## Background
A hire firm rents bench equipment to small factories that glue relays, igniters and kettle parts. It needs a benchtop glue dispensing robot that lays silicone along a taught path, and a feeder that supplies a hand gun for touching up from large cartridges. Units change hands often, get dirty and must be quick to clean and repair.

## Goals
- Working travel of 300 x 300 mm in plan and 100 mm in height.
- 600 mm/s in plan and 300 mm/s vertically, reached within 0.25 s, with a 5 kg tool and 10 kg of work.
- Return to a taught point within 0.1 mm.
- Hold at least 40 ceramic relay parts of 6 x 8 x 4 mm, their upright edges rounded to 1.5 mm.
- Run two shifts a day.
- The stop button cuts drive power, and the tool must not drop. Fingers stay out of the drives.
- Electrics can be reached without dismantling the axes.

## Constraints
- 300 sets a year, at a middle price.
- Robot within 700 mm wide, 650 deep and 800 high; feeder, closed, within 300 x 300 x 700 mm. Together no more than 55 kg with an empty cartridge.
- 230 V through a C14 inlet, at most 200 W.
- Robot: 6 mm air tube; 30 ml syringe, 25 mm in diameter with Luer lock, at 5 bar; hand-held pendant with a nine-pin D plug.
- Feeder: ISO 6150 B air coupler; 2,600 ml cartridge, 117 mm in diameter and 286 long, with a 26 mm spout and 30 mm bead. Air up to 6 bar, relieved at 7. Pressure times volume stays under 50 bar-litres.
- The maker is a sheet-metal and machining shop. The volume pays for no dies or moulds.

# The design

## What has to move, and how hard
1. **Forces.** Reaching 600 mm/s in 0.25 s needs 2.4 m/s²; I size for 3 m/s² and 10 N of friction. I allow 2.5 kg for whatever carries the work, 4.4 kg for a cross carriage with its vertical drive, and 1.5 kg for the vertical slide.
   - Fore and aft (Y): (10 + 2.5) x 3 + 10 = 48 N.
   - Across (X): (5 + 4.4 + 1.5) x 3 + 10 = 43 N.
   - Vertical (Z): (5 + 1.5) x (9.81 + 3) + 10 = 93 N.

## Who travels: the work or the bridge
2. **The table moves under a fixed bridge.** A cantilever arm would leave one side open, but carries the head on one root only. A travelling bridge must be guided and driven at both sides of the work. A moving table needs one central drive. Its 172 mm deep fixture and 302 mm stroke sweep 474 mm, which fits a base 500 deep.
3. **The Y drive hangs under the deck.** Its plate bolts below a window in the 10 mm aluminium bed, so the table's top is only 181 mm above the bench.

## Belts at 60 mm a turn
4. **Belts, not screws.** A ball screw of 10 mm lead would turn at 3,600 rpm for 600 mm/s, where a stepper has little torque left. A 20-tooth HTD 3M pulley moves 60 mm a turn, so X and Y run at 600 rpm and Z at 300.
5. **Motors.** The pulley's pitch radius is 9.55 mm. I count half the holding torque as usable when running.
   - X and Y: 1.2 N m gives 62 N, against 43 and 48.
   - Z: 1.9 N m gives 99 N, against 93. This is thin.
6. **Belt tension.** X and Y are drawn to 55 N, Z to 40 N. At the foot of the Z stroke the slack run loses 93 x 117/331 = 33 N, so it stays tight. If the brake grips at its full 209 N in a descent, that run could lose 74 N and go loose; a weaker brake has to be worked out. The worst running shaft load is about 165 N, on Z at the top; its motor is bought for 200 N, the others for 170 N.
7. **One drive design, three times.** Fork, idler, pin, belt carrier and jaw are shared. One screw draws the fork back and two lock it.
8. **Guides.** Miniature 15 rails: two with four blocks on X and on Y, one with two blocks on Z. If all 10.9 kg of head and tool sat at the needle, 144 mm ahead of the X rail seat, the rails 70 mm apart would see 10.9 x 9.81 x 144/70 = 220 N, or 110 N a block against 4.61 kN.

## A bridge that needs no machining after welding
9. **Plates, dowelled and bolted.** A welded box beam would be stiffer in twist, but its rail seats would have to be milled after welding. I use a 12 mm aluminium plate, 134 high, with both rail seats, belt channel and motor bore cut in one set-up. I estimate that the head's weight twists it by 0.15 mm at the needle between the ends and the middle. This repeats, so teaching the path with the tool fitted takes it out.
10. **Columns as channels.** Each is 24 mm deep below the beam. A 15 mm plate with the same cable pocket would have a quarter of the stiffness sideways.

## Holding the tool without power
11. **Z brake.** A belt does not hold a load. A spring-applied 2 N m brake holds 2/0.00955 = 209 N, against 64 N of slide and tool.
12. **Tool mounting.** Two 8 mm cheeks carry an 8 mm tool plate. Its top stays 35 mm inside the head cover at the foot of the stroke, so no gap opens above it. The needle goes down to the bare table.

## Forty-eight small parts in place
13. **Fixture and pallet.** These are milled laminate. Two dowels locate the fixture on the table and the pallet on the fixture. Each of 48 pockets leaves 0.05 mm a side round a part.

## Glue and fingers outside, leads inside
14. **Covers.** A stainless deck and raised cover keep drips off the Y drive. The saddle reaches round the cover through 8 mm slots; the X carriage runs in 8 mm slots too, and is thinned to 6 mm where it passes them. With all 10.9 kg at the needle, 118 mm ahead, each of its arms takes 10.9 x 9.81 x 118/167 = 76 N. On a neck 96 mm wide and 16 long that bends it by less than 0.001 mm.
15. **Leads.** X and Z motor leads climb the right column, X and Z sensor leads the left. Only the Z motor, brake and sensor leads run in the drag chain. It bends at 39 mm radius; 33 is allowed.
16. **Electrics.** Supply, drivers, relay and controller sit on a tray under the base, with slack to lower it 200 mm. Drives take 5 A and controls 0.8 A at 24 V: 139 W. The stop drops the relay, sets the brake and vents the syringe.

## Pressing out a 2,600 ml cartridge
17. **A pressure pot, not a ram.** A ram needs its own stroke beyond the cartridge: 42 + 286 + 255 = 583 mm before its ends, fittings and hose. In a pot, air drives the cartridge's own piston and also surrounds its wall, so that wall is not stretched.
18. **Barrel.** Steel tube, 127 x 4 mm. It holds 3.2 litres, so 22.6 bar-litres at 7 bar. Hoop stress is 0.7 x 119/8 = 10 MPa.
19. **Lid.** Pressure out to the rim's outer edge lifts it with 0.7 x π/4 x 127² = 8.9 kN, half on the hinge and half on an M10 swing bolt. The nut sits in a 2 mm recess, so the bolt cannot swing out under load.

## Making
- **Covers and base:** laser-cut and folded sheet, 1 to 2 mm, bent to a radius of its thickness. Base, legs and head cover are welded before powder coating.
- **Drive plates, carriages, columns, table:** milled 6061-T6. Pocket corners are rounded for the cutter; edge holes are drilled in jigs.
- **Pins and long nut:** turned.
- **Feeder frame:** sawn tube and laser-cut plate, welded. The barrel's rim is ground for the seal.
- **Bought:** rails, motors, belts, pulleys, idlers, chain, electrics, pneumatics, syringe and gun.

## Assembly and service
1. Weld the legs into the shell and fit the feet.
2. Hang the Y drive under the bed; add deck skin, buttons and columns; screw this to the shell.
3. Fit saddle, cover, table, fixture and pallet.
4. Bolt the X drive to the columns; add carriage, end plates, trough and chain.
5. Hang the Z drive on the carriage; add slide, guard, tool plate, covers and syringe.
6. Fit the air box, then the beam covers. The front one slides out sideways with the head in place.
7. Fit inlet and fan, wire the lowered tray and screw it in.
8. Build the feeder. To change a cartridge: uncouple the air, vent to zero, slacken the nut, swing bolt and gun aside, open the lid.

## Check against the brief
- **Travel:** met, 300 x 300 x 100 mm.
- **Speed and payload:** to be tested. On paper all three axes reach it, but Z has only 6% in hand at 3 m/s², on an assumed running torque.
- **Repeatability, 0.1 mm:** to be tested. A microstep is 0.0094 mm, but the axes run open loop and lost steps go unseen until homing.
- **Relay parts:** met, 48 against 40.
- **Two shifts:** guides are lightly loaded; motor temperature to be tested.
- **Stop:** met for power while the one relay opens. If its contact welds, the drives stay live: ISO 13850 asks for at least PL c, which has to be worked out, with a second relay in series if one falls short. The brake holds Z, but how far the tool sinks before it closes is to be tested. That the tool must not drop is missed if the Z belt breaks, for nothing else holds it. Two 6 mm belts cut from one sleeve must replace it on the same pulley, each drawn to 25 N. If one breaks while the brake holds, the other's slack run loses 64 x 117/331 = 23 N at the foot and stays tight. Lifting at 3 m/s² it would lose 33 N and go loose; whether it then skips teeth is to be tried with one belt cut. It must also bear 25 + 93 x 316/331 = 114 N and the jerk of the break: the belts' strength has to be worked out, and so does how a broken one is noticed under the head cover. Together they put about 185 N on the shaft, which the Z motor's 200 N allows. X and Y have no brakes and can be pushed by hand.
- **Fingers:** slots of 8 mm, to be tried with a test finger. Behind a 9.5 mm slot ISO 13857 would ask for 80 mm, and the X pulley is about 62 mm away; behind 8 mm, 20 mm is enough. That leaves nothing for bending errors, so the slots must be drawn narrower.
- **Access to electrics:** met, by the tray, though the robot must be raised or laid on its back to lower it.
- **Size:** met. Robot 597 x 553 x 698 mm over air box, pendant holder and pendant plug, within 700 x 650 x 800; feeder about 235 x 235 x 635, within 300 x 300 x 700.
- **Mass:** estimated at about 50 kg together; to be weighed.
- **Power:** 139 W at 24 V, so under 200 W if the supply is at least 70% efficient; to be measured.
- **Syringe pressure:** met. The regulator covers 0.5 to 7 bar, and valve and syringe are bought for 7 bar too.
- **Connections:** met for mains, pendant, syringe, the air of both units and the cartridge, which has 1 mm all round in the barrel. Ordinary tube, 1% small outside and 10% thick, would use that up, so its bore must be specified. The robot's air inlet is a fitting of its own for 6 mm tube, which the outlet's 4 mm bore would not take.
- **Feeder pressure:** the limit on bar-litres is met, at 22.6 against 50. The regulator ends at 6 bar and the relief valve is set to 7; whether it can pass a failed regulator's flow is still to be calculated. Strength is to be tested: the lid brackets pull 15.5 mm outside the barrel's wall and bend it locally, which needs a proof test.
- **No dies or moulds:** met. **Price:** not costed; this must be done for 300 sets a year before release.
- **Cleaning and repair:** to be timed. The deck wipes down and the pallet lifts off, but a new Y belt needs fixture, table, cover and saddle off and the tray lowered.

I have not yet put the two Z belts and the narrower slots into the model that follows. This holds up its release.

design.py (build123d, millimetres) builds the pieces and their assembly, and ends with product, the parts list, where each made piece names the folder of its shop programs. Its other words: bodies: what moves as one, the first standing still; joins: how the copies of a body hold; joints: a tree, each at 0 in the pose drawn; stops: copies that meet at the end of a range; loops: pins that close a linkage; couples: gears, screws, belts and cables; cables: drawn only; order: each copy with the way it comes from, and how far; show: about six seconds of the product at work; carries: the load of its use; yearly: how many are made in a year; spec: the ratings, loads, sizes and flows of such a product; drives: what moves each axis; tools: tool points with their payload. Part 1 of 4:

FILE: design.py
"""Benchtop glue dispensing robot, 300 x 300 x 100, and its feeder for 2,600 ml silicone cartridges."""
import math
from collections import namedtuple

from build123d import *


SHEET, SKIN = 1.5, 1  # sheet of the base and the Y cover, and of the other covers; each is bent to a radius of its thickness
CLEAR = {3: 3.4, 4: 4.5, 5: 5.5, 6: 6.6, 8: 9, 10: 11}  # clearance holes, ISO 273
SINK = {3: 6.5, 4: 8, 5: 9.5, 8: 14}  # counterbores for ISO 4762 heads
CLINCH_HOLE = {3: 4.2, 4: 5.4}
DOWEL, SMALL_DOWEL, DOWEL_DEEP = 5, 4, 10  # ISO 2338 m6 in reamed holes
DOWEL_SLOT = (7, 5.04)  # for the second of two dowels that stand far apart
LEAD_IN, BREAK = 0.5, 0.3  # chamfers at the mouth of each fit, and on all other milled edges; laser-cut edges are tumbled or brushed
EDGE_DEEP = 10  # M3 holes for the covers

# Base
WIDTH, DEPTH, DECK_Z, LIP = 485, 500, 148, 18
HALF = WIDTH / 2
BED_T, BED_INSET = 10, 3
BED_TOP = DECK_Z - SKIN
BED_Z = BED_TOP - BED_T
SHELL_INSET, SHELL_Z = 1.5, 25
SHELL_X, SHELL_Y = HALF - SHELL_INSET, (SHELL_INSET, DEPTH - SHELL_INSET)
INNER_X, INNER_Y = SHELL_X - SHEET, (SHELL_Y[0] + SHEET, SHELL_Y[1] - SHEET)
LEG_X, LEG_Y, LEG_TOP, LEG_T, NOTCH_TOP = 158.5, 84, 90, 2, 79
FOOT_X, FOOT_Y, FOOT_D = 194, 36, 46
BED_SCREWS = [(s * x, y) for s in (-1, 1) for x, y in ((120, 16), (222, 230), (222, 335), (120, 483))]
BED_WINDOWS = [(s * 145, y) for s in (-1, 1) for y in (100, 250, 400)]
BED_WINDOW, SWITCH_ROOM = (100, 130), 26
FRAME_X, FRAME_Y, BAY_X, SWITCH_BAY_Y, COLUMN_BAY_Y, PLATE_BAY = 205, (28, 472), 233, (42, 195), 366, (90, 485)
DECK_SCREWS = [(s * x, 488) for s in (-1, 1) for x in (77, 205)]
Y_WINDOW = ((-67, 67), (43.5, 482.5))
TRAY_Z, TRAY_RIM, TRAY_SCREW_Z = 34, 14.5, 42.5
TRAY_TOP = TRAY_Z + SHEET
TRAY_SIDE_Y, TRAY_REAR_X, TRAY_TONGUE = (150, 350), (-100, 100), 20
PANEL_Y, PANEL_TOP, PANEL_SCREW_X = 10, 82, (-140, 0, 140)
ROCKER_AT, ROCKER_CUT = (-117, PANEL_Y, 59), (22, 19.2)
SOCKET_AT, SOCKET_PITCH, SOCKET_CUT = (104, PANEL_Y, 58), 25, (18, 10)  # D-sub 9, IEC 60807-3
STRIP_X, STRIP_Y, STRIP_W, STRIP_SCREW_Y = 220, (25, 200), 32, 33
BUTTON_Y, STOP_Y, SWITCH_HOLE = (57, 97, 137), 177, 16.2
INLET_AT, INLET_CUT, INLET_PITCH = (-120, SHELL_Y[1], 90), (27.5, 32), 36  # IEC 60320 C14 with fuse
FAN_AT, FAN_PITCH = (100, INNER_Y[1], 88), 50
EARTH_AT, PANEL_EARTH_AT = (-70, SHELL_Y[1], 90), (-70, PANEL_Y, 72)  # flush studs; inside, a pad of 14 round each is masked from the paint
BED_EARTH_AT = (-110, 325, BED_Z)
VENT_W, FAN_GRILLE = 4, ((0, 56), (7, 54), (14, 48), (21, 34))  # slots, by height over the middle and length
TRAY_VENTS, TRAY_VENT_L = [(10 * k, 60) for k in range(-6, 7)], 50

# Electrics on the tray
SUPPLY_AT, SUPPLY_HOLES = (-165, 270), [(x, y) for x in (-75, 75) for y in (-25, 25)]
DRIVERS_AT, DRIVER_PITCH = {"Y": (118, 385), "X": (118, 260), "Z": (118, 135)}, 112
FILTER_AT, FILTER_PITCH = (-124, 95), 54
RELAY_AT, RELAY_PITCH = (-20, 370), 40
BOARD_AT, BOARD, BOARD_T, BOARD_LIFT = (-20, 200), (110, 160), 1.6, 6.5
BOARD_HOLES = [(x, y) for x in (-50, 50) for y in (-75, 0, 75)]
BOARD_PLUGS = {"supply": (-30, 71), "stop": (-12, 72), "relay": (2, 72), "valve": (16, 72), "fan": (30, 72), "brake": (48, 50),
               "Y driver": (48, 22), "X driver": (48, -22), "Z driver": (48, -46),
               "Y sensor": (-48, 22), "X sensor": (-48, -22), "Z sensor": (-48, -46),
               "buttons": (-14, -72), "pendant": (28, -72)}

# Belt drives, each in its own frame: u along the travel toward the motor, v across, w off the rails' seat
PLATE_T, SEAT = 12, 1
FACE_W, BACK_W = SEAT, SEAT - PLATE_T
RAIL_W, RAIL_H, RAIL_PITCH, RAIL_PLAY, RAIL_OVER = 15, 10, 40, 0.1, 100  # miniature profile rail 15, and what it is longer than the travel
BLOCK_L, BLOCK_W, BLOCK_H, BLOCK_GAP, BLOCK_HOLES, BLOCK_U = 42, 32, 16, 4, (20, 25), 26
OVERTRAVEL, BUMPER_GAP = 1, 0.2  # beyond each end of the working travel
BUMPER_D, BUMPER_H, BUMPER_SEAT, SPACER_D = 20, 12, 6, 14  # on a spacer, so that it meets the carriage and not the block's end cap
MOTOR_S, MOTOR_PITCH, MOTOR_PILOT, MOTOR_SHAFT, MOTOR_FLANGE = 56.4, 47.14, 38.1, 8, 5  # NEMA 23
Motor = namedtuple("Motor", "name length torque brake")
SHORT_MOTOR, LONG_MOTOR = Motor("Motor", 56, 1.2, 0), Motor("Z motor", 76, 1.9, 40)
MOTOR_PLUG, MOTOR_PLUG_IN = (8, 16, 10), 11  # its sizes, and its middle from the rear face
BRAKE_D, BRAKE_DISC, BRAKE_DISC_IN, BRAKE_PLUG, BRAKE_PLUG_IN = 54, (44, 3), 8, 10, 15  # places count from the motor's rear face
BELT_PITCH, BELT_W, BELT_BACK, BELT_LAND, BELT_TOOTH, TEETH = 3, 15, 0.8, 0.38, 1.15, 20  # HTD 3M
PITCH_R = TEETH * BELT_PITCH / (2 * math.pi)
BELT_MID = 6
PULLEY_HUB, PULLEY_FACE, RIM, RIM_D = 6, 16, 1, 23
PULLEY_W = BELT_MID - PULLEY_FACE / 2 - RIM - PULLEY_HUB
IDLER_L, IDLER_BORE, IDLER_HUB_D, IDLER_HUB_L, IDLER_PLAY = PULLEY_FACE + 2 * RIM, 5, 7, 19, 0.2
FORK_U, FORK_WIDE, FORK_THROAT, FORK_CHEEK, FORK_TAIL = (-31, 7), 24, -13, 3, (-17, 4.5)
FORK_LOCK, TAKE_UP, TENSION_W, WASHER_T = (-24, 7.5), 2, -3, 0.8
FORK_GAP = (BELT_MID - (IDLER_HUB_L + IDLER_PLAY) / 2, BELT_MID + (IDLER_HUB_L + IDLER_PLAY) / 2)
FORK_W = (FORK_GAP[0] - FORK_CHEEK, FORK_GAP[1] + FORK_CHEEK)
CHANNEL_V, CHANNEL_W = (-13, 19.5), -4
CARRIAGE_U, CARRIAGE_T, TUNNEL_W = 48, 13, 23
CARRIAGE_W = BLOCK_H + CARRIAGE_T
CLAMP_L, CLAMP_T, JAW_T, JAW_SCREW_U, JAW_SCREW_W, CLAMP_SCREW_U = 35, 8, 6, 11, 17, 4.5
BELT_SQUEEZE = 0.2  # of the 1.2 between its back and its lands
CLAMP_V, JAW_V = round(PITCH_R + BELT_BACK, 2), round(PITCH_R - BELT_LAND + BELT_SQUEEZE, 2)
FLAG_FOOT, FLAG_VANE = (18, 9.5), 7
FLAG_U, FLAG_PITCH, FLAG_HOLE_V, FLAG_REACH, SENSOR_PITCH, LEAD_V = -24, 10, 5.7, 18.5, 19, 4.5
LEAD_SLOT, LEAD_SLOT_V = (13, 8), -0.5  # the sensor's lead passes with its JST XH plug on

Drive = namedtuple("Drive", "name plane travel at rails motor idler end side sensor_v home lead plug fixed moving stepper speed")
Y_MID, Y_PLATE_V = 263, 82
BEAM_Y, BEAM_Z, BEAM_V = 374, 519, 67
HEAD_X, Z_BELT_X, Z_MID = -129, -17, 560
Z_SEAT_Y = BEAM_Y - 51
Y_AXIS = Drive("Y", Plane((0, Y_MID, BED_Z - SEAT), (0, 1, 0), (0, 0, 1)), 300, -107, (-35, 35), 186, -186, -230, 1, 58.5, -1, -210, -90, "frame", "table", SHORT_MOTOR, 600)
X_AXIS = Drive("X", Plane((0, BEAM_Y, BEAM_Z), (1, 0, 0), (0, -1, 0)), 300, HEAD_X, (-35, 35), 186, -186, -230.5, 1, 58.5, -1, -210, -90, "frame", "head", SHORT_MOTOR, 600)
Z_AXIS = Drive("Z", Plane((HEAD_X + Z_BELT_X, Z_SEAT_Y, Z_MID), (0, 0, 1), (0, -1, 0)), 100, 34, (-38,), 83, -85, -130, -1, 19.8, 1, 120, 0, "head", "slide", LONG_MOTOR, 300)
DRIVES = (Y_AXIS, X_AXIS, Z_AXIS)
Y_PLATE_END = 217
Y_PLATE_SCREWS = [(u, v) for u in (-200, -70, 70, 200) for v in (-75, 75)]
Y_PLATE_DOWELS = [(-135, 75), (135, -75)]

# Table
COVER_X, COVER_Y, COVER_TOP, COVER_SKIRT = 69.5, (33, 493), 168, 12  # the skirts leave slots of 8, which keep fingers out
COVER_SCREW_X, COVER_SCREW_Z = (-37, 37), 155
COVER_BLOCK, COVER_BLOCK_SCREW_X = (100, 9, 16), (-20, 20)
COVER_BLOCK_Y = (COVER_Y[0] + SHEET + COVER_BLOCK[1] / 2, COVER_Y[1] - SHEET - COVER_BLOCK[1] / 2)
TABLE_Y, TABLE_Z, TABLE = Y_MID + Y_AXIS.at, 171, (180, 160, 10)
SADDLE_WALL_U, SADDLE_V, SADDLE_WALL_V, SADDLE_NECK = 72, 67, (73, 83), 3
TABLE_SCREWS = [(x, y) for x in (-78, 78) for y in (-52, 52)]
TABLE_DOWELS = [(-78, 0), (78, 0)]  # from below they take the saddle's dowels, from above the fixture's
SADDLE_DOWEL_UP, FIXTURE_DOWEL_DOWN, PALLET_HOLE = 4, 5, (5.1, 3.7)
TABLE_GRID = [(35 * i, 45 * j - 22.5) for i in range(-2, 3) for j in range(-1, 3)]
FIXTURE, FIXTURE_Z = (272, 172, 8), TABLE_Z + TABLE[2]
FINGER_X, FINGER_HOLE = 126, (42, 9)
FIXTURE_SCREWS = [(x, y) for x in (-70, 70) for y in (-67.5, 67.5)]
PALLET, PALLET_Z, PALLET_PLAY = (240, 136, 6), FIXTURE_Z + FIXTURE[2], 0.5  # the corner blocks guide it onto the dowels
CORNER_LEG, CORNER_W, CORNER_H, CORNER_SINK, CORNER_SCREWS = 22, 13, 7, 5, [(-13, 6.5), (6.5, -13)]
NEST_Y, NEST, NEST_DEEP, NEST_GRIP = 34, (196, 36), 2, (214, 23)
BAR_T, BAR_NECK_X, BAR_HOLE_X, BAR_PLAY = 3, 71, 85, 0.2
CHIP, CHIP_Y, CHIP_DEEP, CHIP_PLAY = (6, 8, 4), 18, 3, 0.05
CHIP_Z = PALLET_Z + PALLET[2] - CHIP_DEEP
CHIP_X = [s * 9 * k for s in (-1, 1) for k in range(1, 7)]

# Bridge
COLUMN_X, COLUMN_Y, COLUMN_TOP = (215.5, 230.5), (361, 479), BEAM_Z + BEAM_V
COLUMN_MID = sum(COLUMN_X) / 2
COLUMN_RIB_X, COLUMN_BOLT_X = 239.5, 226  # below the beam each column is a channel that fills its cover
COLUMN_BOLT_Y, COLUMN_DOWEL_Y, COLUMN_SCREW_Z = (378, 462), (394, 446), (166, 432)
DUCT_X, DUCT_Y, DUCT_W, DUCT_OUT_Z = (220.5, 232), 420, 28, 468  # the cables' way up each column
DUCT_TOP, DUCT_WINDOW, COLUMN_POCKET_W, COLUMN_POCKET_Z = 490, (24, 40), 92, (188, 422)
BEAM_BOTTOM, BEAM_TOP, BEAM_FRONT, TROUGH_TOP, TROUGH_Y = 446, 593, 338, 606, (364, 403)
BEAM_REAR = COLUMN_Y[1] + SKIN
SLOT_Y, TROUGH_LIP, TROUGH_LIP_ANGLE = 352, 12.8, 31  # the carriage runs in slots of 8, which keep fingers out
SLOT_GUARD_W, SLOT_GUARD_H, SLOT_GUARD_SCREW_Z = 14, 15, 457
X_TENSION_AT, KEY_HOLE = (BEAM_Y - TENSION_W, BEAM_Z), 6.5  # the key reaches the X belt's screw through the air box
BEAM_BOLTS = [(s * COLUMN_MID, v) for s in (-1, 1) for v in (-52, -20, 52)]
BEAM_DOWELS = [(s * COLUMN_MID, 16) for s in (-1, 1)]
BEAM_SCREW_X, BEAM_SCREW_Z = 237.5, (471, 565)
END_SCREWS = [(418, 574), (456, 574), (462, 459)]
END_POCKETS_Y, END_POCKET_Z, END_WALL = ((354, 398), (414, 466)), (478, 560), 3
BEAM_LIP, BEAM_VENTS, BEAM_VENT_L = 4, [(130 + 9 * k, BEAM_Z) for k in range(9)], 60
TROUGH_SCREW_X, TROUGH_SLOT_AT, TROUGH_SLOT = (-220, 220), (-150, 392), (40, 10)
CHAIN_Y, CHAIN_W, CHAIN_H, CHAIN_PITCH, CHAIN_END_X, CHAIN_RUN, CHAIN_BEND = BEAM_Y + 5, 28, 20, 17.5, -91, 8, 7
CHAIN_MEET, CHAIN_FOLD = 16, 31  # links counted from the fixed end, the rest from the moving one; degrees a link can fold
CHAIN_LOW = COLUMN_TOP + SKIN + CHAIN_H / 2
CHAIN_HIGH = CHAIN_LOW + round(CHAIN_PITCH / math.sin(math.pi / (2 * CHAIN_BEND)), 1)
CHAIN_SCREW_X, CHAIN_FOOT, CHAIN_LINKS = (CHAIN_END_X - 14, CHAIN_END_X - 21), 3, 2 * CHAIN_RUN + CHAIN_BEND
HOLDER_Y, HOLDER_Z, HOLDER_OUT, HOLDER_EAR, HOLDER_SCREW_Z = (375, 441), (424, 473), 32, 14, 460
HOLDER_SCREW_Y, HOLDER_LEDGE = (HOLDER_Y[0] - 8, HOLDER_Y[1] + 8), (24, 20)

# Head, with x from its middle
HEAD_HALF, HEAD_Y, HEAD_Z, HEAD_BROW, HEAD_SLOPE, HEAD_STEP = 49, (248, 414), (482, 698), 670, 25, 612
Z_HALF = HEAD_HALF - SKIN
NECK_V, NECK_W = 69, 23  # where the carriage thins to pass the slots
ARM_W, ARM_V = 40, ((-89, -75), (77, HEAD_STEP - BEAM_Z))
ARM_Z = [BEAM_Z + sum(vs) / 2 for vs in ARM_V]
HEAD_BOLTS, BELT_BOLT = [(-41.5, ARM_Z[0]), (41.5, ARM_Z[0]), (41.5, ARM_Z[1])], (Z_BELT_X - 2.5, ARM_Z[1])
HEAD_DOWELS = [(9, z) for z in ARM_Z]
HEAD_SCREW_Z, HEAD_TAIL = (500, 585, 672), (292, 452)
BACK_Y, BACK_LIP = 456, 13  # the back is a pan over the Z brake
BACK_SCREW_Y, BACK_SCREW_Z = HEAD_Y[1] - 9, {-1: (619.5, 685), 1: (619.5, 645)}  # by side
GUARD_Y, GUARD_HALF, GUARD_SHELF = 290, 36, (260, 484)
GUARD_SCREW_X = [Z_BELT_X + x for x in (-13, 13)]
Z_PLATE_TOP, HEAD_VENTS, HEAD_VENT_L = 128, [(10 * k, 650) for k in range(-3, 4)], 44
BRACKET_X, SHELF_X, BRACKET_SCREWS = (12, 46), (12, 34), [(39, 640), (39, 652)]
CHEEK_X, CHEEK_T, CHEEK_BOTTOM, CHEEK_SCREW_U = 42, 8, 367, (-38, 38)
TOOL_Y, TOOL_T, TOOL_HALF, TOOL_SHOULDER = 250, 8, 47, 351
SLIDE_Z, TOOL_TOP = Z_MID + Z_AXIS.at, 602  # at the foot of the stroke the plate's top is still 35 inside the cover
NECK_HALF, NECK_Z, NOSE_HALF, NOSE_Z = 15.5, (287, 320), 9.5, 277
TOOL_SCREW_Z = [375.5 + 32.5 * k for k in range(7)]
CHEEK_Y = (TOOL_Y + TOOL_T, Z_SEAT_Y - CARRIAGE_W)
SYRINGE_Y, SYRINGE_D, SYRINGE_Z, LUER_D, NEEDLE_Z = 230, 25, (NECK_Z[0], 432), 10, 264.5
HUB_R, HUB_DEEP = 2, 3  # the needle's hub, and how far it stands in the Luer lock
RING_NOSE, HOLDER_NOSE = ((9, -18), -6), ((4.5, -10), -5)  # a corner of the front face, and where the bevel meets the side
RING_Z, RING_SPARE_Z, RING_HALF, RING_T, RING_SCREW_X, NOSE_SCREW_X = 364, 339, 21, 10, (-16, 16), (-5, 5)

# Air box
AIR_X, AIR_Y, AIR_Z = (-HALF - 80, -HALF), (BEAM_FRONT, 432), (408, 592)
AIR_MID = sum(AIR_X) / 2
GAUGE_Z, KNOB_Z, OUTLET_AT = 537, 461, (-256, 365)
AIR_IN_AT, PORTS_Y = (AIR_MID, AIR_Y[1], KNOB_Z), 356
AIR_SCREWS, VALVE_SCREWS = [(392, 460), (392, 574)], [(406, 495), (406, 525)]
GAUGE_HOLE, KNOB_HOLE, BULKHEAD_HOLE = 40.4, 30.4, 12.3
VALVE_LEAD_AT, VALVE_LEAD_HOLE, AIR_LID_LIP = (DUCT_Y + 1, DUCT_OUT_Z), 9, 12
LID_SCREWS = [(AIR_X[0] + 8, y) for y in (360, 410)]

# Feeder, about the barrel's axis
FEEDER_AT = (-405, 120, 0)
PLATFORM_X, PLATFORM_Y, PLATFORM_Z, PLATFORM_T = 99, (-115, 96), 42, 10
CASTORS, CASTOR_TOP = [(x, y) for x in (-75, 75) for y in (-92, 73)], PLATFORM_Z - PLATFORM_T
TUBE, TUBE_WALL, HANDLE_X, HANDLE_Y, HANDLE_TOP = 15, 1.5, 80.5, 84, 530
BARREL_D, BARREL_WALL, BARREL_TOP = 127, 4, 332
SOCKET_D, SOCKET_L, DRAIN_Z, AIR_PORT_Z = 14, 10, 55, 270
PORTS = [((0, s * (BARREL_D / 2 - BARREL_WALL), z), s) for s, z in ((-1, DRAIN_Z), (1, AIR_PORT_Z))]
LID_D, LID_T, EAR_X, EAR_W = 150, 20, 94, 28
LID_TOP = BARREL_TOP + LID_T
SEAL_D, SEAL_T, SEAL_DEEP = (113, 133), 3, 2.4  # a flat ring, 3 wider than the barrel's rim on each side, squeezed 20%
CARTRIDGE_D, CARTRIDGE_WALL, SPOUT_D, SPOUT_BORE, SPOUT_H, SPOUT_BEAD = 117, 1.5, 26, 12, 15, (30, 3)
GASKET_D, GASKET_T, GASKET_SEAT, GASKET_SQUEEZE = 38, 15, 8, 3  # it stands out of the lid, and seals a cartridge that is 1.5 long or short
SPOUT_TOP = BARREL_TOP + GASKET_SEAT - GASKET_T + GASKET_SQUEEZE
PIVOT_X, PIVOT_Z, PIVOT_D, CLEVIS, CLEVIS_GAP = 79, 288, 10, (91, 26, (-15, 13)), 12.4
CLEVIS_FLOOR, LEAF_HALF = -11, 9  # lid and swing bolt lie on the floor's edge when they are open
LEAF_T, LEAF_SEAT = 12, 2  # the leaf stands in a slot under the lid
NUT_D, NUT_L, NUT_SEAT = 16, 50, 2  # the nut stands in a recess, so that the bolt can't swing out under load
TOMMY_D, TOMMY_L, TOMMY_Z = 6, 60, 40
AIR_VALVE_AT, RELIEF_AT, VENT_H, RELIEF_H = (-46, -5), (33, 22), 24, 35
BOW_T, BOW_W, BOW_FOOT, BOW_CREASE, BOW_LEAN, BOW_R, BOW_FLAP = 2, 49, 37, 65, 8, 58, 13
BOW_SCREWS = [(x, s * (BOW_FOOT + 11.5)) for x in (-17, 17) for s in (-1, 1)]
GUN_AT, GUN_LEAN, GUN_D = (-HANDLE_X, 25, 422), 8, 18
RING_D, SWIVEL_T, SWIVEL_W, SWIVEL_EYE, SWIVEL_HEEL = 30, 6, 12, 19, 16
LUG_X, LUG_W = (-30, 7), 16  # the holder swivels aside on this lug, so that the lid can open
LUG_Y = HANDLE_Y + TUBE / 2 - GUN_AT[1]
SWIVEL_AT = (LUG_X[0] + LUG_W / 2, LUG_Y + LUG_W / 2)

X, Y, Z = Vector(1, 0, 0), Vector(0, 1, 0), Vector(0, 0, 1)
UP = (Align.CENTER, Align.CENTER, Align.MIN)
CUT = Mode.SUBTRACT


# Features, each added to the part that is being built

def both(size):
    return -size, size


def around(middle, size):
    return middle - size / 2, middle + size / 2


def level(spots, z):
    return [(x, y, z) for x, y in spots]


def block(xs, ys, zs, mode=Mode.ADD):
    with Locations((sum(xs) / 2, sum(ys) / 2, sum(zs) / 2)):
        Box(abs(xs[1] - xs[0]), abs(ys[1] - ys[0]), abs(zs[1] - zs[0]), mode=mode)


def rod(d, start, way, length, mode=Mode.ADD):
    with Locations(Plane(start, z_dir=way)):
        Cylinder(d / 2, length, align=UP, mode=mode)


def drill(d, mouths, way, depth):
    with Locations(*[Plane(mouth, z_dir=way) for mouth in mouths]):
        Cylinder(d / 2, depth, align=UP, mode=CUT)


def bore(d, mouths, way, depth):
    """A reamed or bored hole with its lead-in."""
    drill(d, mouths, way, depth)
    with Locations(*[Plane(mouth, z_dir=way) for mouth in mouths]):
        Cone(d / 2 + LEAD_IN, d / 2, LEAD_IN, align=UP, mode=CUT)


def counterbore(thread, mouths, way, depth, sink):
    drill(CLEAR[thread], mouths, way, depth)
    drill(SINK[thread], mouths, way, sink)


def rounded(xs, ys, zs, radius, mode=Mode.ADD, plane=Plane.XY):
    """A pad or pocket with round corners; xs and ys lie in the plane, zs along its normal."""
    with BuildSketch(plane.offset(min(zs))) as outline:
        with Locations((sum(xs) / 2, sum(ys) / 2)):
            RectangleRounded(abs(xs[1] - xs[0]), abs(ys[1] - ys[0]), radius)
    extrude(outline.sketch, amount=abs(zs[1] - zs[0]), dir=plane.z_dir, mode=mode)


def slots(middles, length, width, zs, turn=0, mode=CUT, plane=Plane.XY):
    with BuildSketch(plane.offset(min(zs))) as outline:
        with Locations(*middles):
            SlotOverall(length, width, rotation=turn)
    extrude(outline.sketch, amount=abs(zs[1] - zs[0]), dir=plane.z_dir, mode=mode)


def dowel_seats(mouths, way, depth):
    """A reamed hole locates the piece on the first dowel. A slot that points at it clocks the piece on the second, and lets their distance scatter."""
    first, second = map(Vector, mouths)
    mouth = Plane(second, second - first, way)
    bore(DOWEL, [first], way, depth)
    slots([(0, 0)], *DOWEL_SLOT, (0, depth), plane=mouth)
    with BuildSketch(mouth) as lead_in:
        SlotOverall(*[size + 2 * LEAD_IN for size in DOWEL_SLOT])
    extrude(lead_in.sketch, amount=LEAD_IN, taper=45, mode=CUT)


def prism(corners, zs, plane=Plane.XY, mode=Mode.ADD):
    """An outline, extruded along the plane's normal; a third number rounds that corner."""
    with BuildSketch(plane.offset(min(zs))) as outline:
        Polygon(*[c[:2] for c in corners], align=None)
        for x, y, radius in [c for c in corners if len(c) == 3]:
            fillet(outline.vertices().sort_by_distance((x, y, 0))[0], radius)
    extrude(outline.sketch, amount=abs(zs[1] - zs[0]), dir=plane.z_dir, mode=mode)


def hexagon(across, zs, mode=Mode.ADD, plane=Plane.XY):
    with BuildSketch(plane.offset(min(zs))) as outline:
        RegularPolygon(across / 2, 6, major_radius=False)
    extrude(outline.sketch, amount=abs(zs[1] - zs[0]), dir=plane.z_dir, mode=mode)


def turned(profile, mode=Mode.ADD):
    """A profile of (radius, z), revolved about z."""
    with BuildSketch(Plane.XZ) as section:
        Polygon(*profile, align=None)
    revolve(section.sketch, Axis.Z, mode=mode)


def flange(root, out, up, width, length, t, angle=90, ears=0, radius=None):
    """A bend and the straight wall behind it. root is the middle of the flat's edge on its inner face; the flat runs
    toward out and folds toward up. ears widen the wall to close a corner. Gives the same three for the wall's far edge."""
    root, r, a = Vector(root), radius or t, math.radians(angle)
    with BuildSketch(Plane(root - up * t / 2, up, out)) as edge:
        Rectangle(t, width)
    revolve(edge.sketch, Axis(root + up * r, out.cross(up)), angle)
    root += out * r * math.sin(a) + up * r * (1 - math.cos(a))
    out, up = out * math.cos(a) + up * math.sin(a), up * math.cos(a) - out * math.sin(a)
    with Locations(Plane(root - up * t / 2, up, out)):
        Box(t, width + 2 * ears, length, align=UP)
    return root + out * length, out, up


def pan(middle, first, up, size, t, heights, gap=0.2):
    """A flat with four walls. middle lies on its outer face; the first two walls, at the ends along first, lap the other two."""
    middle, second = Vector(middle), up.cross(first)
    flat = [s - 4 * t for s in size]
    with Locations(Plane(middle, first, up)):
        Box(*flat, t, align=UP)
    for k, (out, ears) in enumerate(((first, 2 * t), (second, t - gap))):
        for s in (-1, 1):
            flange(middle + up * t + out * s * flat[k] / 2, out * s, up, flat[1 - k], heights[k] - 2 * t, t, ears=ears)


# Base

def pair(at, pitch, along=X):
    return [Vector(at) + along * (s * pitch / 2) for s in (-1, 1)]


def on_deck(spots):
    """Places on the Y plate, as x and y."""
    return [(-v, Y_MID + u) for u, v in spots]


COLUMN_BOLTS = [(s * COLUMN_BOLT_X, y) for s in (-1, 1) for y in COLUMN_BOLT_Y]
COLUMN_DOWELS = [(s * COLUMN_MID, y) for s in (-1, 1) for y in COLUMN_DOWEL_Y]
SWITCHES = [(STRIP_X, y) for y in (*BUTTON_Y, STOP_Y)]
COVER_BLOCK_SCREWS = [(x, y) for x in COVER_BLOCK_SCREW_X for y in COVER_BLOCK_Y]
SKIN_SCREWS = [*DECK_SCREWS, (STRIP_X, STRIP_SCREW_Y), *COVER_BLOCK_SCREWS]
FAN_SCREWS = [(FAN_AT[0] + x, SHELL_Y[1], FAN_AT[2] + z) for x in both(FAN_PITCH / 2) for z in both(FAN_PITCH / 2)]
TRAY_SCREWS = [([(-SHELL_X, y, TRAY_SCREW_Z) for y in TRAY_SIDE_Y], -X), ([(SHELL_X, y, TRAY_SCREW_Z) for y in TRAY_SIDE_Y], X),
               ([(x, SHELL_Y[1], TRAY_SCREW_Z) for x in TRAY_REAR_X], Y)]
PANEL_SCREWS = [(x, PANEL_Y, TRAY_SCREW_Z) for x in PANEL_SCREW_X]
SUPPLY_SCREWS = [(SUPPLY_AT[0] + y, SUPPLY_AT[1] + x, TRAY_Z) for x, y in SUPPLY_HOLES]
DRIVER_SCREWS = [p for at in DRIVERS_AT.values() for p in pair((*at, TRAY_Z), DRIVER_PITCH, Y)]
SMALL_UNIT_SCREWS = pair((*FILTER_AT, TRAY_Z), FILTER_PITCH) + pair((*RELAY_AT, TRAY_Z), RELAY_PITCH)
BOARD_SCREWS = [(BOARD_AT[0] + x, BOARD_AT[1] + y) for x, y in BOARD_HOLES]


def make_base_shell():
    with BuildPart() as shell:
        pan((0, DEPTH / 2, BED_Z), Y, -Z, (SHELL_Y[1] - SHELL_Y[0], 2 * SHELL_X), SHEET, (BED_Z - SHELL_Z,) * 2)
        # The top is a frame under the bed, with bays for the switches, the columns' bolts and the Y plate
        (front, rear), (near, far) = FRAME_Y, SWITCH_BAY_Y
        switch_bay = [(FRAME_X, near, 3), (BAY_X, near, 6), (BAY_X, far, 6), (FRAME_X, far, 3)]
        side = [(FRAME_X, COLUMN_BAY_Y, 3), (BAY_X, COLUMN_BAY_Y, 6), (BAY_X, rear, 6), (PLATE_BAY[0], rear, 3), (*PLATE_BAY, 6)]
        prism([(-FRAME_X, front, 6), (FRAME_X, front, 6), *switch_bay, *side, *[(-x, y, r) for x, y, r in side[::-1]]], (BED_Z - SHEET, BED_Z), mode=CUT)
        drill(CLEAR[6], level(BED_SCREWS, BED_Z), -Z, SHEET)
        block(both(LEG_X), (SHELL_Y[0], INNER_Y[0]), (SHELL_Z, NOTCH_TOP), CUT)
        block(both(LEG_X), (INNER_Y[1], SHELL_Y[1]), (SHELL_Z, TRAY_Z), CUT)
        block(both(SHELL_X), (LEG_Y, DEPTH - LEG_Y), (SHELL_Z, TRAY_TOP), CUT)
        for mouths, way in TRAY_SCREWS:
            drill(CLEAR[3], mouths, -way, SHEET)
        wall = (-SHELL_Y[1], -INNER_Y[1])
        rounded(around(INLET_AT[0], INLET_CUT[0]), around(INLET_AT[2], INLET_CUT[1]), wall, 1.5, CUT, Plane.XZ)
        drill(CLEAR[3], pair(INLET_AT, INLET_PITCH), -Y, SHEET)
        drill(4, [EARTH_AT], -Y, SHEET)
        drill(CLEAR[4], FAN_SCREWS, -Y, SHEET)
        for rise, length in FAN_GRILLE:
            slots({(FAN_AT[0], FAN_AT[2] + z) for z in both(rise)}, length, VENT_W, wall, plane=Plane.XZ)
    return shell.part


def make_right_leg():
    edge = 2 * LEG_T
    xs, ys, wall = (LEG_X + edge, INNER_X), (INNER_Y[0], LEG_Y - edge), LEG_TOP - SHELL_Z - edge
    with BuildPart() as leg:
        block(xs, ys, (SHELL_Z, SHELL_Z + LEG_T))
        flange((xs[0], sum(ys) / 2, SHELL_Z + LEG_T), -X, Z, ys[1] - ys[0], wall, LEG_T)
        flange((sum(xs) / 2, ys[1], SHELL_Z + LEG_T), Y, Z, xs[1] - xs[0], wall, LEG_T)
        drill(CLEAR[10], [(FOOT_X, FOOT_Y, SHELL_Z)], Z, LEG_T)
    return leg.part


def make_left_leg():
    with BuildPart() as leg:
        add(mirror(RIGHT_LEG, Plane.YZ, mode=Mode.PRIVATE))
    return leg.part


def make_tray():
    edge, xs, ys = 2 * SHEET, both(LEG_X - 1), (LEG_Y + 1, DEPTH - LEG_Y - 1)
    front = PANEL_Y + SHEET
    with BuildPart() as tray:
        block(xs, (front + edge, INNER_Y[1] - edge), (TRAY_Z, TRAY_TOP))
        block(both(INNER_X - edge), ys, (TRAY_Z, TRAY_TOP))
        for y in (ys[0], ys[1] - TRAY_TONGUE):  # tongues stop under the shell's sides, and bring the screw holes in line
            block(both(SHELL_X), (y, y + TRAY_TONGUE), (TRAY_Z, TRAY_TOP))
        for s in (-1, 1):
            flange((s * (INNER_X - edge), DEPTH / 2, TRAY_TOP), X * s, Z, ys[1] - ys[0] - 2 * (TRAY_TONGUE + edge), TRAY_RIM - edge, SHEET)
        flange((0, front + edge, TRAY_TOP), -Y, Z, 2 * xs[1], TRAY_RIM - edge, SHEET)
        flange((0, INNER_Y[1] - edge, TRAY_TOP), Y, Z, 2 * xs[1], TRAY_RIM - edge, SHEET)
        for mouths, way in (*TRAY_SCREWS, (PANEL_SCREWS, -Y)):
            drill(CLINCH_HOLE[3], mouths, -way, 2 * SHEET)
        drill(CLEAR[4], SUPPLY_SCREWS, Z, SHEET)
        drill(CLINCH_HOLE[4], DRIVER_SCREWS, Z, SHEET)
        drill(CLINCH_HOLE[3], SMALL_UNIT_SCREWS + level(BOARD_SCREWS, TRAY_Z), Z, SHEET)
        slots(TRAY_VENTS, TRAY_VENT_L, VENT_W, (TRAY_Z, TRAY_TOP), 90)  # air inlet
    return tray.part


def make_front_panel():
    edge, half = 2 * SHEET, LEG_X - 0.5
    with BuildPart() as panel:
        block(both(half), (PANEL_Y, PANEL_Y + SHEET), (TRAY_Z, PANEL_TOP - edge))
        flange((0, PANEL_Y, PANEL_TOP - edge), Z, -Y, 2 * half, PANEL_Y - SHEET - INNER_Y[0] - 0.3, SHEET)
        drill(CLEAR[3], PANEL_SCREWS + pair(SOCKET_AT, SOCKET_PITCH), Y, SHEET)
        drill(4, [PANEL_EARTH_AT], Y, SHEET)
        block(around(ROCKER_AT[0], ROCKER_CUT[0]), (PANEL_Y, PANEL_Y + SHEET), around(ROCKER_AT[2], ROCKER_CUT[1]), CUT)
        rounded(around(SOCKET_AT[0], SOCKET_CUT[0]), around(SOCKET_AT[2], SOCKET_CUT[1]), (-PANEL_Y, -PANEL_Y - SHEET), 2.5, CUT, Plane.XZ)
    return panel.part


def deck_openings(zs):
    """The opening for the Y drive, and the columns' bolts and cable ways: bed and skin share them."""
    rounded(*Y_WINDOW, zs, 6.5, CUT)
    drill(CLEAR[8], level(COLUMN_BOLTS, zs[1]), -Z, zs[1] - zs[0])
    for s in (-1, 1):
        rounded([s * x for x in DUCT_X], around(DUCT_Y, DUCT_W), zs, 4.5, CUT)


def make_bed():
    zs = (BED_Z, BED_TOP)
    with BuildPart() as bed:
        rounded(both(HALF - BED_INSET), (BED_INSET, DEPTH - BED_INSET), zs, 3)
        deck_openings(zs)
        for x, y in BED_WINDOWS:
            rounded(around(x, BED_WINDOW[0]), around(y, BED_WINDOW[1]), zs, 15, CUT)
        drill(SWITCH_ROOM, level(SWITCHES, BED_TOP), -Z, BED_T)
        drill(6, level(BED_SCREWS, BED_TOP), -Z, BED_T)
        drill(5, level(on_deck(Y_PLATE_SCREWS), BED_TOP), -Z, BED_T)
        drill(4, [BED_EARTH_AT], Z, BED_T)
        drill(3, level(SKIN_SCREWS, BED_TOP), -Z, BED_T)
        bore(DOWEL, level(on_deck(Y_PLATE_DOWELS) + COLUMN_DOWELS, BED_TOP), -Z, BED_T)
    return bed.part


def make_deck_skin():
    with BuildPart() as skin:
        pan((0, DEPTH / 2, DECK_Z), Y, -Z, (DEPTH, WIDTH), SKIN, (LIP, LIP))
        deck_openings((BED_TOP, DECK_Z))
        drill(SWITCH_HOLE, level(SWITCHES, DECK_Z), -Z, SKIN)
        drill(CLEAR[3], level(SKIN_SCREWS, DECK_Z), -Z, SKIN)
        drill(DOWEL + 1, level(COLUMN_DOWELS, DECK_Z), -Z, SKIN)
    return skin.part


def make_button_strip():
    with BuildPart() as strip:
        slots([(STRIP_X, sum(STRIP_Y) / 2)], STRIP_Y[1] - STRIP_Y[0], STRIP_W, (DECK_Z, DECK_Z + SKIN), 90, Mode.ADD)
        drill(SWITCH_HOLE, level(SWITCHES, DECK_Z), Z, SKIN)
        drill(CLEAR[3], [(STRIP_X, STRIP_SCREW_Y, DECK_Z)], Z, SKIN)
    return strip.part


def make_controller_board():
    with BuildPart() as board:
        block(both(BOARD[0] / 2), both(BOARD[1] / 2), (0, BOARD_T))
        drill(3.2, level(BOARD_HOLES, 0), Z, BOARD_T)
    return board.part


# What the three drives share

def rail_length(drive):
    return drive.travel + RAIL_OVER


def rail_holes(drive):
    count = int((rail_length(drive) - 12) // RAIL_PITCH) + 1
    return [RAIL_PITCH * (k - (count - 1) / 2) for k in range(count)]


def rail_screws(drive):
    return [(u, v) for v in drive.rails for u in rail_holes(drive)]


def bumpers(drive):
    return [(u, v) for v in drive.rails for u in both(drive.travel / 2 + OVERTRAVEL + BUMPER_GAP + CARRIAGE_U + BUMPER_D / 2)]


def motor_screws(middle=0):
    return [(middle + u, v) for u in both(MOTOR_PITCH / 2) for v in both(MOTOR_PITCH / 2)]


def lock_screws(middle=0):
    return [(middle + FORK_LOCK[0], v) for v in both(FORK_LOCK[1])]


def sensor_u(drive):
    return drive.home * (drive.travel / 2 + FLAG_REACH) + FLAG_U


def sensor_screws(drive):
    return [(u, drive.sensor_v) for u in around(sensor_u(drive), SENSOR_PITCH)]


def block_holes(middle=(0, 0)):
    return [(u, v) for u in around(middle[0], BLOCK_HOLES[0]) for v in around(middle[1], BLOCK_HOLES[1])]


def block_screws(drive):
    return [hole for u in both(BLOCK_U) for v in drive.rails for hole in block_holes((u, v))]


def clamp_screws(side=1):
    return [(u, side * (CLAMP_V + CLAMP_T / 2)) for u in both(CLAMP_SCREW_U)]


def flag_screws(drive):
    return [(u, drive.sensor_v + FLAG_HOLE_V) for u in around(FLAG_U, FLAG_PITCH)]


def drive_seats(drive, far_end, edge):
    """Seats for the rails, motor, belt, fork, sensor and bumpers in a drive's plate."""
    for v in drive.rails:  # a shoulder on each side of the rail
        block((drive.end, far_end), around(v, RAIL_W + RAIL_PLAY), (0, FACE_W), CUT)
    rounded((drive.idler, drive.motor), [drive.side * v for v in CHANNEL_V], (CHANNEL_W, FACE_W), 5.5, CUT)
    pocket_end = drive.idler + FORK_U[0] - TAKE_UP - 2
    rounded((pocket_end, drive.idler + 14), around(0, FORK_WIDE + 0.2), (FORK_W[0], FACE_W), 2.1, CUT)
    drill(4, level(lock_screws(drive.idler), FORK_W[0]), -Z, FORK_W[0] - BACK_W)
    slots([(drive.idler, 0)], 9 + 2 * TAKE_UP, 9, (BACK_W, FORK_W[0]))  # for the pin's head
    drill(CLEAR[4], [(drive.end, 0, TENSION_W)], X, pocket_end - drive.end)
    bore(MOTOR_PILOT + 0.1, [(drive.motor, 0, BACK_W)], Z, PLATE_T)
    drill(KEY_HOLE, [(drive.motor, -drive.side * edge, PULLEY_W + PULLEY_HUB / 2)], Y * drive.side, edge)  # to the pulley's set screws
    drill(4, level(motor_screws(drive.motor), FACE_W), -Z, PLATE_T)
    drill(6, level(bumpers(drive), FACE_W), -Z, PLATE_T)
    drill(3, level(rail_screws(drive) + sensor_screws(drive), FACE_W), -Z, PLATE_T)
    slots([(drive.lead, drive.sensor_v + LEAD_SLOT_V)], *LEAD_SLOT, (BACK_W, FACE_W), 90)


def carriage_seats(drive):
    """The tunnel over the belt, and the holes for blocks, clamp and flag in a carriage."""
    block(both(CARRIAGE_U), [drive.side * v for v in CHANNEL_V], (BLOCK_H, TUNNEL_W), CUT)
    counterbore(3, level(block_screws(drive), CARRIAGE_W), -Z, CARRIAGE_T, 4.5)
    counterbore(3, level(clamp_screws(drive.side), CARRIAGE_W), -Z, CARRIAGE_T, 3.3)
    drill(3, level(flag_screws(drive), BLOCK_H), Z, CARRIAGE_T)


def make_fork():
    with BuildPart() as fork:
        block(FORK_U, around(0, FORK_WIDE), FORK_W)
        block((FORK_THROAT, FORK_U[1]), around(0, FORK_WIDE), FORK_GAP, CUT)
        chamfer(fork.edges().filter_by(Axis.Y).group_by(Axis.X)[-1].sort_by(Axis.Z)[1:3], BREAK)  # lead-in for the idler
        bore(IDLER_BORE, [(0, 0, FORK_W[0])], Z, FORK_W[1] - FORK_W[0])
        block((FORK_U[0], FORK_TAIL[0]), around(0, FORK_WIDE), (FORK_TAIL[1], FORK_W[1]), CUT)
        slots(lock_screws(), CLEAR[4] + 2 * TAKE_UP, CLEAR[4], FORK_W)
        drill(4, [(FORK_U[0], 0, TENSION_W)], X, 12.5)
    return fork.part


Pin = namedtuple("Pin", "d grip head_d head_t groove_d groove_w tip")
IDLER_PIN = Pin(IDLER_BORE - 0.02, FORK_W[1] - FORK_W[0], 8, 1.5, 4, 0.8, 1.5)  # groove for DIN 6799-4
CLEVIS_PIN = Pin(PIVOT_D - 0.05, CLEVIS[1], 14, 3, 8, 1.1, 2.5)  # groove for DIN 6799-8


def pin_profile(pin):
    r, end = pin.d / 2, pin.grip + pin.groove_w + pin.tip
    return [(0, end), (r - 0.4, end), (r, end - 0.4), (r, end - pin.tip), (pin.groove_d / 2, end - pin.tip), (pin.groove_d / 2, pin.grip),
            (r, pin.grip), (r, 0), (pin.head_d / 2, 0), (pin.head_d / 2, -pin.head_t), (0, -pin.head_t)]


def make_idler_pin():
    with BuildPart() as pin:
        turned(pin_profile(IDLER_PIN))
    return pin.part


BELT_EDGES = around(BELT_MID, BELT_W)
JAW_SCREWS = [(u, JAW_V - JAW_T, JAW_SCREW_W) for u in both(JAW_SCREW_U)]
JAW_FLOOR = JAW_V - BELT_SQUEEZE - BELT_TOOTH - 0.1


def make_belt_carrier():
    with BuildPart() as carrier:
        block(around(0, CLAMP_L), (CLAMP_V, CLAMP_V + CLAMP_T), (BELT_EDGES[0], TUNNEL_W))
        drill(3, [(u, CLAMP_V, w) for u, _, w in JAW_SCREWS], Y, CLAMP_T)
        drill(3, level(clamp_screws(), TUNNEL_W), -Z, 9)
    return carrier.part


def make_belt_jaw():
    with BuildPart() as jaw:
        block(around(0, CLAMP_L), (JAW_V - JAW_T, JAW_FLOOR), (BELT_EDGES[0], TUNNEL_W - 0.5))
        for k in range(-6, 6):  # ribs between the belt's teeth
            block(around((k + 0.5) * BELT_PITCH, 0.9), (JAW_FLOOR, JAW_V), BELT_EDGES)
        block(around(0, CLAMP_L), (JAW_FLOOR, CLAMP_V), (TUNNEL_W - 3, TUNNEL_W - 0.5))  # heel
        drill(CLEAR[3], JAW_SCREWS, Y, JAW_T)
    return jaw.part


def make_flag():
    with BuildPart() as flag:
        block(around(0, FLAG_FOOT[0]), (1.5 * SKIN, FLAG_FOOT[1]), (BLOCK_H - SKIN, BLOCK_H))
        flange((0, 1.5 * SKIN, BLOCK_H - SKIN), -Y, -Z, FLAG_FOOT[0], FLAG_VANE, SKIN, ears=FLAG_REACH - 6)
        drill(CLEAR[3], [(u, FLAG_HOLE_V, BLOCK_H) for u in around(0, FLAG_PITCH)], -Z, SKIN)
    return flag.part


# Y axis and table

SADDLE_TOP = TABLE_Z - Y_AXIS.plane.origin.Z
SADDLE_SCREWS, SADDLE_DOWELS = ([(y, -x) for x, y in spots] for spots in (TABLE_SCREWS, TABLE_DOWELS))
CORNERS = [Location(((PALLET[0] / 2 + PALLET_PLAY) * sx, (PALLET[1] / 2 + PALLET_PLAY) * sy, 0), (0, 0, turn))
           for sx, sy, turn in ((1, 1, 0), (-1, 1, 90), (-1, -1, 180), (1, -1, 270))]
CORNER_HOLES = [tuple((corner * Pos(*hole)).position)[:2] for corner in CORNERS for hole in CORNER_SCREWS]


def make_y_plate():
    with BuildPart() as plate:
        block((Y_AXIS.end, Y_PLATE_END), both(Y_PLATE_V), (BACK_W, FACE_W))
        drive_seats(Y_AXIS, Y_PLATE_END, Y_PLATE_V)
        drill(CLEAR[5], level(Y_PLATE_SCREWS, FACE_W), -Z, PLATE_T)
        dowel_seats(level(Y_PLATE_DOWELS, FACE_W), -Z, PLATE_T)
    return plate.part


def make_saddle():
    with BuildPart() as saddle:
        block(both(SADDLE_WALL_U), both(SADDLE_V), (BLOCK_H, CARRIAGE_W))
        for s in (-1, 1):  # a neck passes under each skirt of the cover, and a wall rises outside it
            block(both(SADDLE_WALL_U), (s * SADDLE_V, s * SADDLE_WALL_V[1]), (BLOCK_H, BLOCK_H + SADDLE_NECK))
            block(both(SADDLE_WALL_U), [s * v for v in SADDLE_WALL_V], (BLOCK_H, SADDLE_TOP))
        for s in (-1, 1):  # between the walls it is shorter, and stops 29 from the cover's ends: no finger is caught there
            rounded((s * CARRIAGE_U, s * 2 * CARRIAGE_U), both(SADDLE_WALL_V[0]), (BLOCK_H, CARRIAGE_W), 6.5, CUT)
        carriage_seats(Y_AXIS)
        drill(5, level(SADDLE_SCREWS, SADDLE_TOP), -Z, 15)
        bore(DOWEL, level(SADDLE_DOWELS, SADDLE_TOP), -Z, DOWEL_DEEP + 3)
    return saddle.part


def make_cover_block():
    length, thick, high = COVER_BLOCK
    with BuildPart() as bar:
        Box(length, thick, high, align=UP)
        counterbore(3, [(x, 0, high) for x in COVER_BLOCK_SCREW_X], -Z, high, 5)
        drill(4, [(x, -thick / 2, COVER_SCREW_Z - DECK_Z) for x in COVER_SCREW_X], Y, thick)
    return bar.part


def make_y_cover():
    with BuildPart() as cover:
        pan((0, sum(COVER_Y) / 2, COVER_TOP), Y, -Z, (COVER_Y[1] - COVER_Y[0], 2 * COVER_X), SHEET, (COVER_TOP - DECK_Z - 0.3, COVER_SKIRT))
        drill(CLEAR[4], [(x, COVER_Y[0], COVER_SCREW_Z) for x in COVER_SCREW_X], Y, COVER_Y[1] - COVER_Y[0])
    return cover.part


def make_table():
    with BuildPart() as table:
        rounded(around(0, TABLE[0]), around(0, TABLE[1]), (0, TABLE[2]), 2)
        counterbore(5, level(TABLE_SCREWS, TABLE[2]), -Z, TABLE[2], 5.5)
        for z, way in ((0, Z), (TABLE[2], -Z)):
            dowel_seats(level(TABLE_DOWELS, z), way, TABLE[2])
        drill(4, level(TABLE_GRID, 0), Z, TABLE[2])
    return table.part


def make_fixture():
    with BuildPart() as fixture:
        rounded(around(0, FIXTURE[0]), around(0, FIXTURE[1]), (0, FIXTURE[2]), 3)
        slots([(x, 0) for x in both(FINGER_X)], *FINGER_HOLE, (0, FIXTURE[2]), 90)
        counterbore(4, level(FIXTURE_SCREWS, FIXTURE[2]), -Z, FIXTURE[2], 4.3)
        drill(4, level(CORNER_HOLES, 0), Z, FIXTURE[2])
        bore(DOWEL, level(TABLE_DOWELS, FIXTURE[2]), -Z, FIXTURE[2])  # under the pallet
    return fixture.part


def make_corner_block():
    with BuildPart() as corner:
        prism([(0, 0), (-CORNER_LEG, 0), (-CORNER_LEG, CORNER_W, 2), (CORNER_W, CORNER_W, 3), (CORNER_W, -CORNER_LEG, 2), (0, -CORNER_LEG)], (0, CORNER_H))
        drill(7, [(-1, -1, 0)], Z, CORNER_H)  # relief for the pallet's corner
        counterbore(4, level(CORNER_SCREWS, CORNER_H), -Z, CORNER_H, CORNER_SINK)
    return corner.part

def make_pallet():
    nests = [(0, y) for y in both(NEST_Y)]
    with BuildPart() as pallet:
        rounded(around(0, PALLET[0]), around(0, PALLET[1]), (0, PALLET[2]), 3)
        with BuildSketch(Plane.XY.offset(PALLET[2])):
            with Locations(*nests):
                RectangleRounded(NEST[0] + 2 * BAR_PLAY, NEST[1] + 2 * BAR_PLAY, 2)
                RectangleRounded(*NEST_GRIP, 3.5)  # finger room at both ends
        extrude(amount=-NEST_DEEP, mode=CUT)
        with BuildSketch(Plane.XY.offset(PALLET[2])):  # each workpiece's pocket is deeper than the nest, and holds it on all four sides
            with Locations(*nests):
                with Locations(*[(x, y) for x in CHIP_X for y in both(CHIP_Y)]):
                    RectangleRounded(CHIP[0] + 2 * CHIP_PLAY, CHIP[1] + 2 * CHIP_PLAY, 1.6)
        extrude(amount=-CHIP_DEEP, mode=CUT)
        bore(PALLET_HOLE[0], level(TABLE_DOWELS, 0), Z, PALLET_HOLE[1])  # for the fixture's dowels
    return pallet.part


def make_locating_bar():
    half, wide, waist, neck = NEST[0] / 2, NEST[1] / 2, CHIP_Y - CHIP[1] / 2 - BAR_PLAY - CHIP_PLAY, BAR_NECK_X
    side = [(half, wide, 2), (neck, wide), (neck, waist, 3.5), (-neck, waist, 3.5), (-neck, wide), (-half, wide, 2)]
    with BuildPart() as bar:
        prism(side + [(-c[0], -c[1], *c[2:]) for c in side], (0, BAR_T))
        drill(3.2, [(x, 0, 0) for x in both(BAR_HOLE_X)], Z, BAR_T)
    return bar.part


def make_workpiece():
    with BuildPart() as chip:
        rounded(around(0, CHIP[0]), around(0, CHIP[1]), (0, CHIP[2]), 1.5)
    return chip.part


# Bridge

def make_right_column():
    step_y, step_z = BEAM_Y - BACK_W, BEAM_BOTTOM
    outer = COLUMN_X[1]
    with BuildPart() as column:
        prism([(COLUMN_Y[0], DECK_Z), (COLUMN_Y[1], DECK_Z), (COLUMN_Y[1], COLUMN_TOP), (step_y, COLUMN_TOP), (step_y, step_z, 6), (COLUMN_Y[0], step_z)], COLUMN_X, Plane.YZ)
        block((outer, COLUMN_RIB_X), COLUMN_Y, (DECK_Z, step_z - 1))
        duct = (DUCT_X[0], COLUMN_RIB_X)  # under the cover
        rounded(around(DUCT_Y, DUCT_W), (BED_Z, DUCT_TOP), duct, 6.5, CUT, Plane.YZ)
        rounded(around(DUCT_Y, COLUMN_POCKET_W), COLUMN_POCKET_Z, duct, 10, CUT, Plane.YZ)
        rounded(around(DUCT_Y, DUCT_WINDOW[0]), around(DUCT_OUT_Z, DUCT_WINDOW[1]), COLUMN_X, 6.5, CUT, Plane.YZ)
        drill(5, [(outer, y, z) for y, z in END_SCREWS], -X, 12.5)
        drill(8, [(COLUMN_BOLT_X, y, DECK_Z) for y in COLUMN_BOLT_Y], Z, 25)
        bore(DOWEL, [(COLUMN_MID, y, DECK_Z) for y in COLUMN_DOWEL_Y], Z, DOWEL_DEEP + 1)
        drill(6, [(u, step_y, BEAM_Z + v) for u, v in BEAM_BOLTS if u > 0], Y, 18)
        bore(DOWEL, [(u, step_y, BEAM_Z + v) for u, v in BEAM_DOWELS if u > 0], Y, DOWEL_DEEP)
        for y, way in zip(COLUMN_Y, (Y, -Y)):
            drill(3, [(COLUMN_MID, y, z) for z in COLUMN_SCREW_Z], way, EDGE_DEEP)
    return column.part


def make_left_column():
    with BuildPart() as column:
        add(mirror(RIGHT_COLUMN, Plane.YZ, mode=Mode.PRIVATE))
    return column.part


def make_column_cover():
    half, zs = (COLUMN_Y[1] - COLUMN_Y[0]) / 2, (DECK_Z, BEAM_BOTTOM)
    with BuildPart() as cover:
        block((HALF - SKIN, HALF), both(half - SKIN), zs)
        for s in (-1, 1):
            flange((HALF - SKIN, s * (half - SKIN), sum(zs) / 2), Y * s, -X, zs[1] - zs[0], HALF - 2 * SKIN - COLUMN_X[0], SKIN)
            drill(CLEAR[3], [(COLUMN_MID, s * half, z) for z in COLUMN_SCREW_Z], Y * s, SKIN)
    return cover.part


def make_beam_plate():
    with BuildPart() as plate:
        block(both(COLUMN_X[1]), both(BEAM_V), (BACK_W, FACE_W))
        drive_seats(X_AXIS, COLUMN_X[1], BEAM_V)
        drill(CLEAR[6], level(BEAM_BOLTS, FACE_W), -Z, PLATE_T)
        drill(3, [(x, SLOT_GUARD_SCREW_Z - BEAM_Z, FACE_W) for x in both(COLUMN_MID)], -Z, PLATE_T)
        bore(DOWEL, level(BEAM_DOWELS, BACK_W), Z, PLATE_T)
        drill(3, [(x, BEAM_V, BEAM_Y - CHAIN_Y) for x in TROUGH_SCREW_X + CHAIN_SCREW_X], -Y, EDGE_DEEP)
    return plate.part


def end_plate(s):
    """What the beam's two ends share."""
    inner, front, top = s * COLUMN_X[1], BEAM_FRONT + SKIN, TROUGH_TOP - SKIN
    nose = [(front, BEAM_TOP - 3 * SKIN), (front, BEAM_BOTTOM + 3 * SKIN)]  # the front cover's lips slide past it
    prism([(COLUMN_Y[0] - SKIN, BEAM_BOTTOM), (COLUMN_Y[1], BEAM_BOTTOM), (COLUMN_Y[1], top, 1.5), (TROUGH_Y[1], top), *nose], (inner, s * HALF), Plane.YZ)
    for ys in END_POCKETS_Y:
        rounded(ys, END_POCKET_Z, (inner, s * (HALF - END_WALL)), 8, CUT, Plane.YZ)
    counterbore(5, [(s * HALF, y, z) for y, z in END_SCREWS], X * -s, HALF - COLUMN_X[1], 5.5)
    for y, way in ((front, Y), (COLUMN_Y[1], -Y)):
        drill(3, [(s * BEAM_SCREW_X, y, z) for z in BEAM_SCREW_Z], way, EDGE_DEEP)


def make_left_end_plate():
    with BuildPart() as plate:
        end_plate(-1)
        drill(4, [(-HALF, y, z) for y, z in AIR_SCREWS], X, HALF - COLUMN_X[1])
        drill(3, [(-HALF, y, z) for y, z in VALVE_SCREWS], X, HALF - COLUMN_X[1])
        drill(VALVE_LEAD_HOLE, [(-HALF, *VALVE_LEAD_AT)], X, HALF - COLUMN_X[1])  # the valve's lead
        drill(KEY_HOLE, [(-HALF, *X_TENSION_AT)], X, END_WALL)
    return plate.part


def make_right_end_plate():
    with BuildPart() as plate:
        end_plate(1)
        drill(3, [(HALF, y, HOLDER_SCREW_Z) for y in HOLDER_SCREW_Y], -X, HALF - COLUMN_X[1])
    return plate.part


def make_beam_front():
    with BuildPart() as cover:
        block(both(HALF), (BEAM_FRONT, BEAM_FRONT + SKIN), (BEAM_BOTTOM + 2 * SKIN, BEAM_TOP - 2 * SKIN))
        flange((0, BEAM_FRONT + SKIN, BEAM_TOP - 2 * SKIN), Z, Y, 2 * COLUMN_X[1] - 1, BEAM_LIP, SKIN)
        flange((0, BEAM_FRONT + SKIN, BEAM_BOTTOM + 2 * SKIN), -Z, Y, 2 * COLUMN_X[1] - 1, BEAM_LIP, SKIN)
        drill(CLEAR[3], [(x, BEAM_FRONT, z) for x in both(BEAM_SCREW_X) for z in BEAM_SCREW_Z], Y, SKIN)
    return cover.part


def make_beam_rear():
    with BuildPart() as cover:
        block(both(HALF), (COLUMN_Y[1], BEAM_REAR), (BEAM_BOTTOM + 2 * SKIN, TROUGH_TOP - 2 * SKIN))
        flange((0, COLUMN_Y[1], TROUGH_TOP - 2 * SKIN), Z, -Y, WIDTH, COLUMN_Y[1] - SKIN - TROUGH_Y[1] - 0.2, SKIN)
        flange((0, COLUMN_Y[1], BEAM_BOTTOM + 2 * SKIN), -Z, -Y, 2 * COLUMN_X[0] - 1, COLUMN_Y[1] - SKIN - SLOT_Y, SKIN)
        drill(CLEAR[3], [(x, BEAM_REAR, z) for x in both(BEAM_SCREW_X) for z in BEAM_SCREW_Z], -Y, SKIN)
        slots(BEAM_VENTS, BEAM_VENT_L, VENT_W, (-BEAM_REAR, -COLUMN_Y[1]), 90, plane=Plane.XZ)  # vents behind the motor
    return cover.part


def make_slot_guard():
    """Carries the slot's rear edge on in front of a column, so that no finger gets to the X belt."""
    edge, face = 2 * SKIN, BEAM_Y - FACE_W
    with BuildPart() as guard:
        block(around(0, SLOT_GUARD_W), (SLOT_Y, face - edge), (BEAM_BOTTOM, BEAM_BOTTOM + SKIN))
        flange((0, face - edge, BEAM_BOTTOM + SKIN), Y, Z, SLOT_GUARD_W, SLOT_GUARD_H - edge, SKIN)
        drill(CLEAR[3], [(0, face, SLOT_GUARD_SCREW_Z)], -Y, SKIN)
    return guard.part
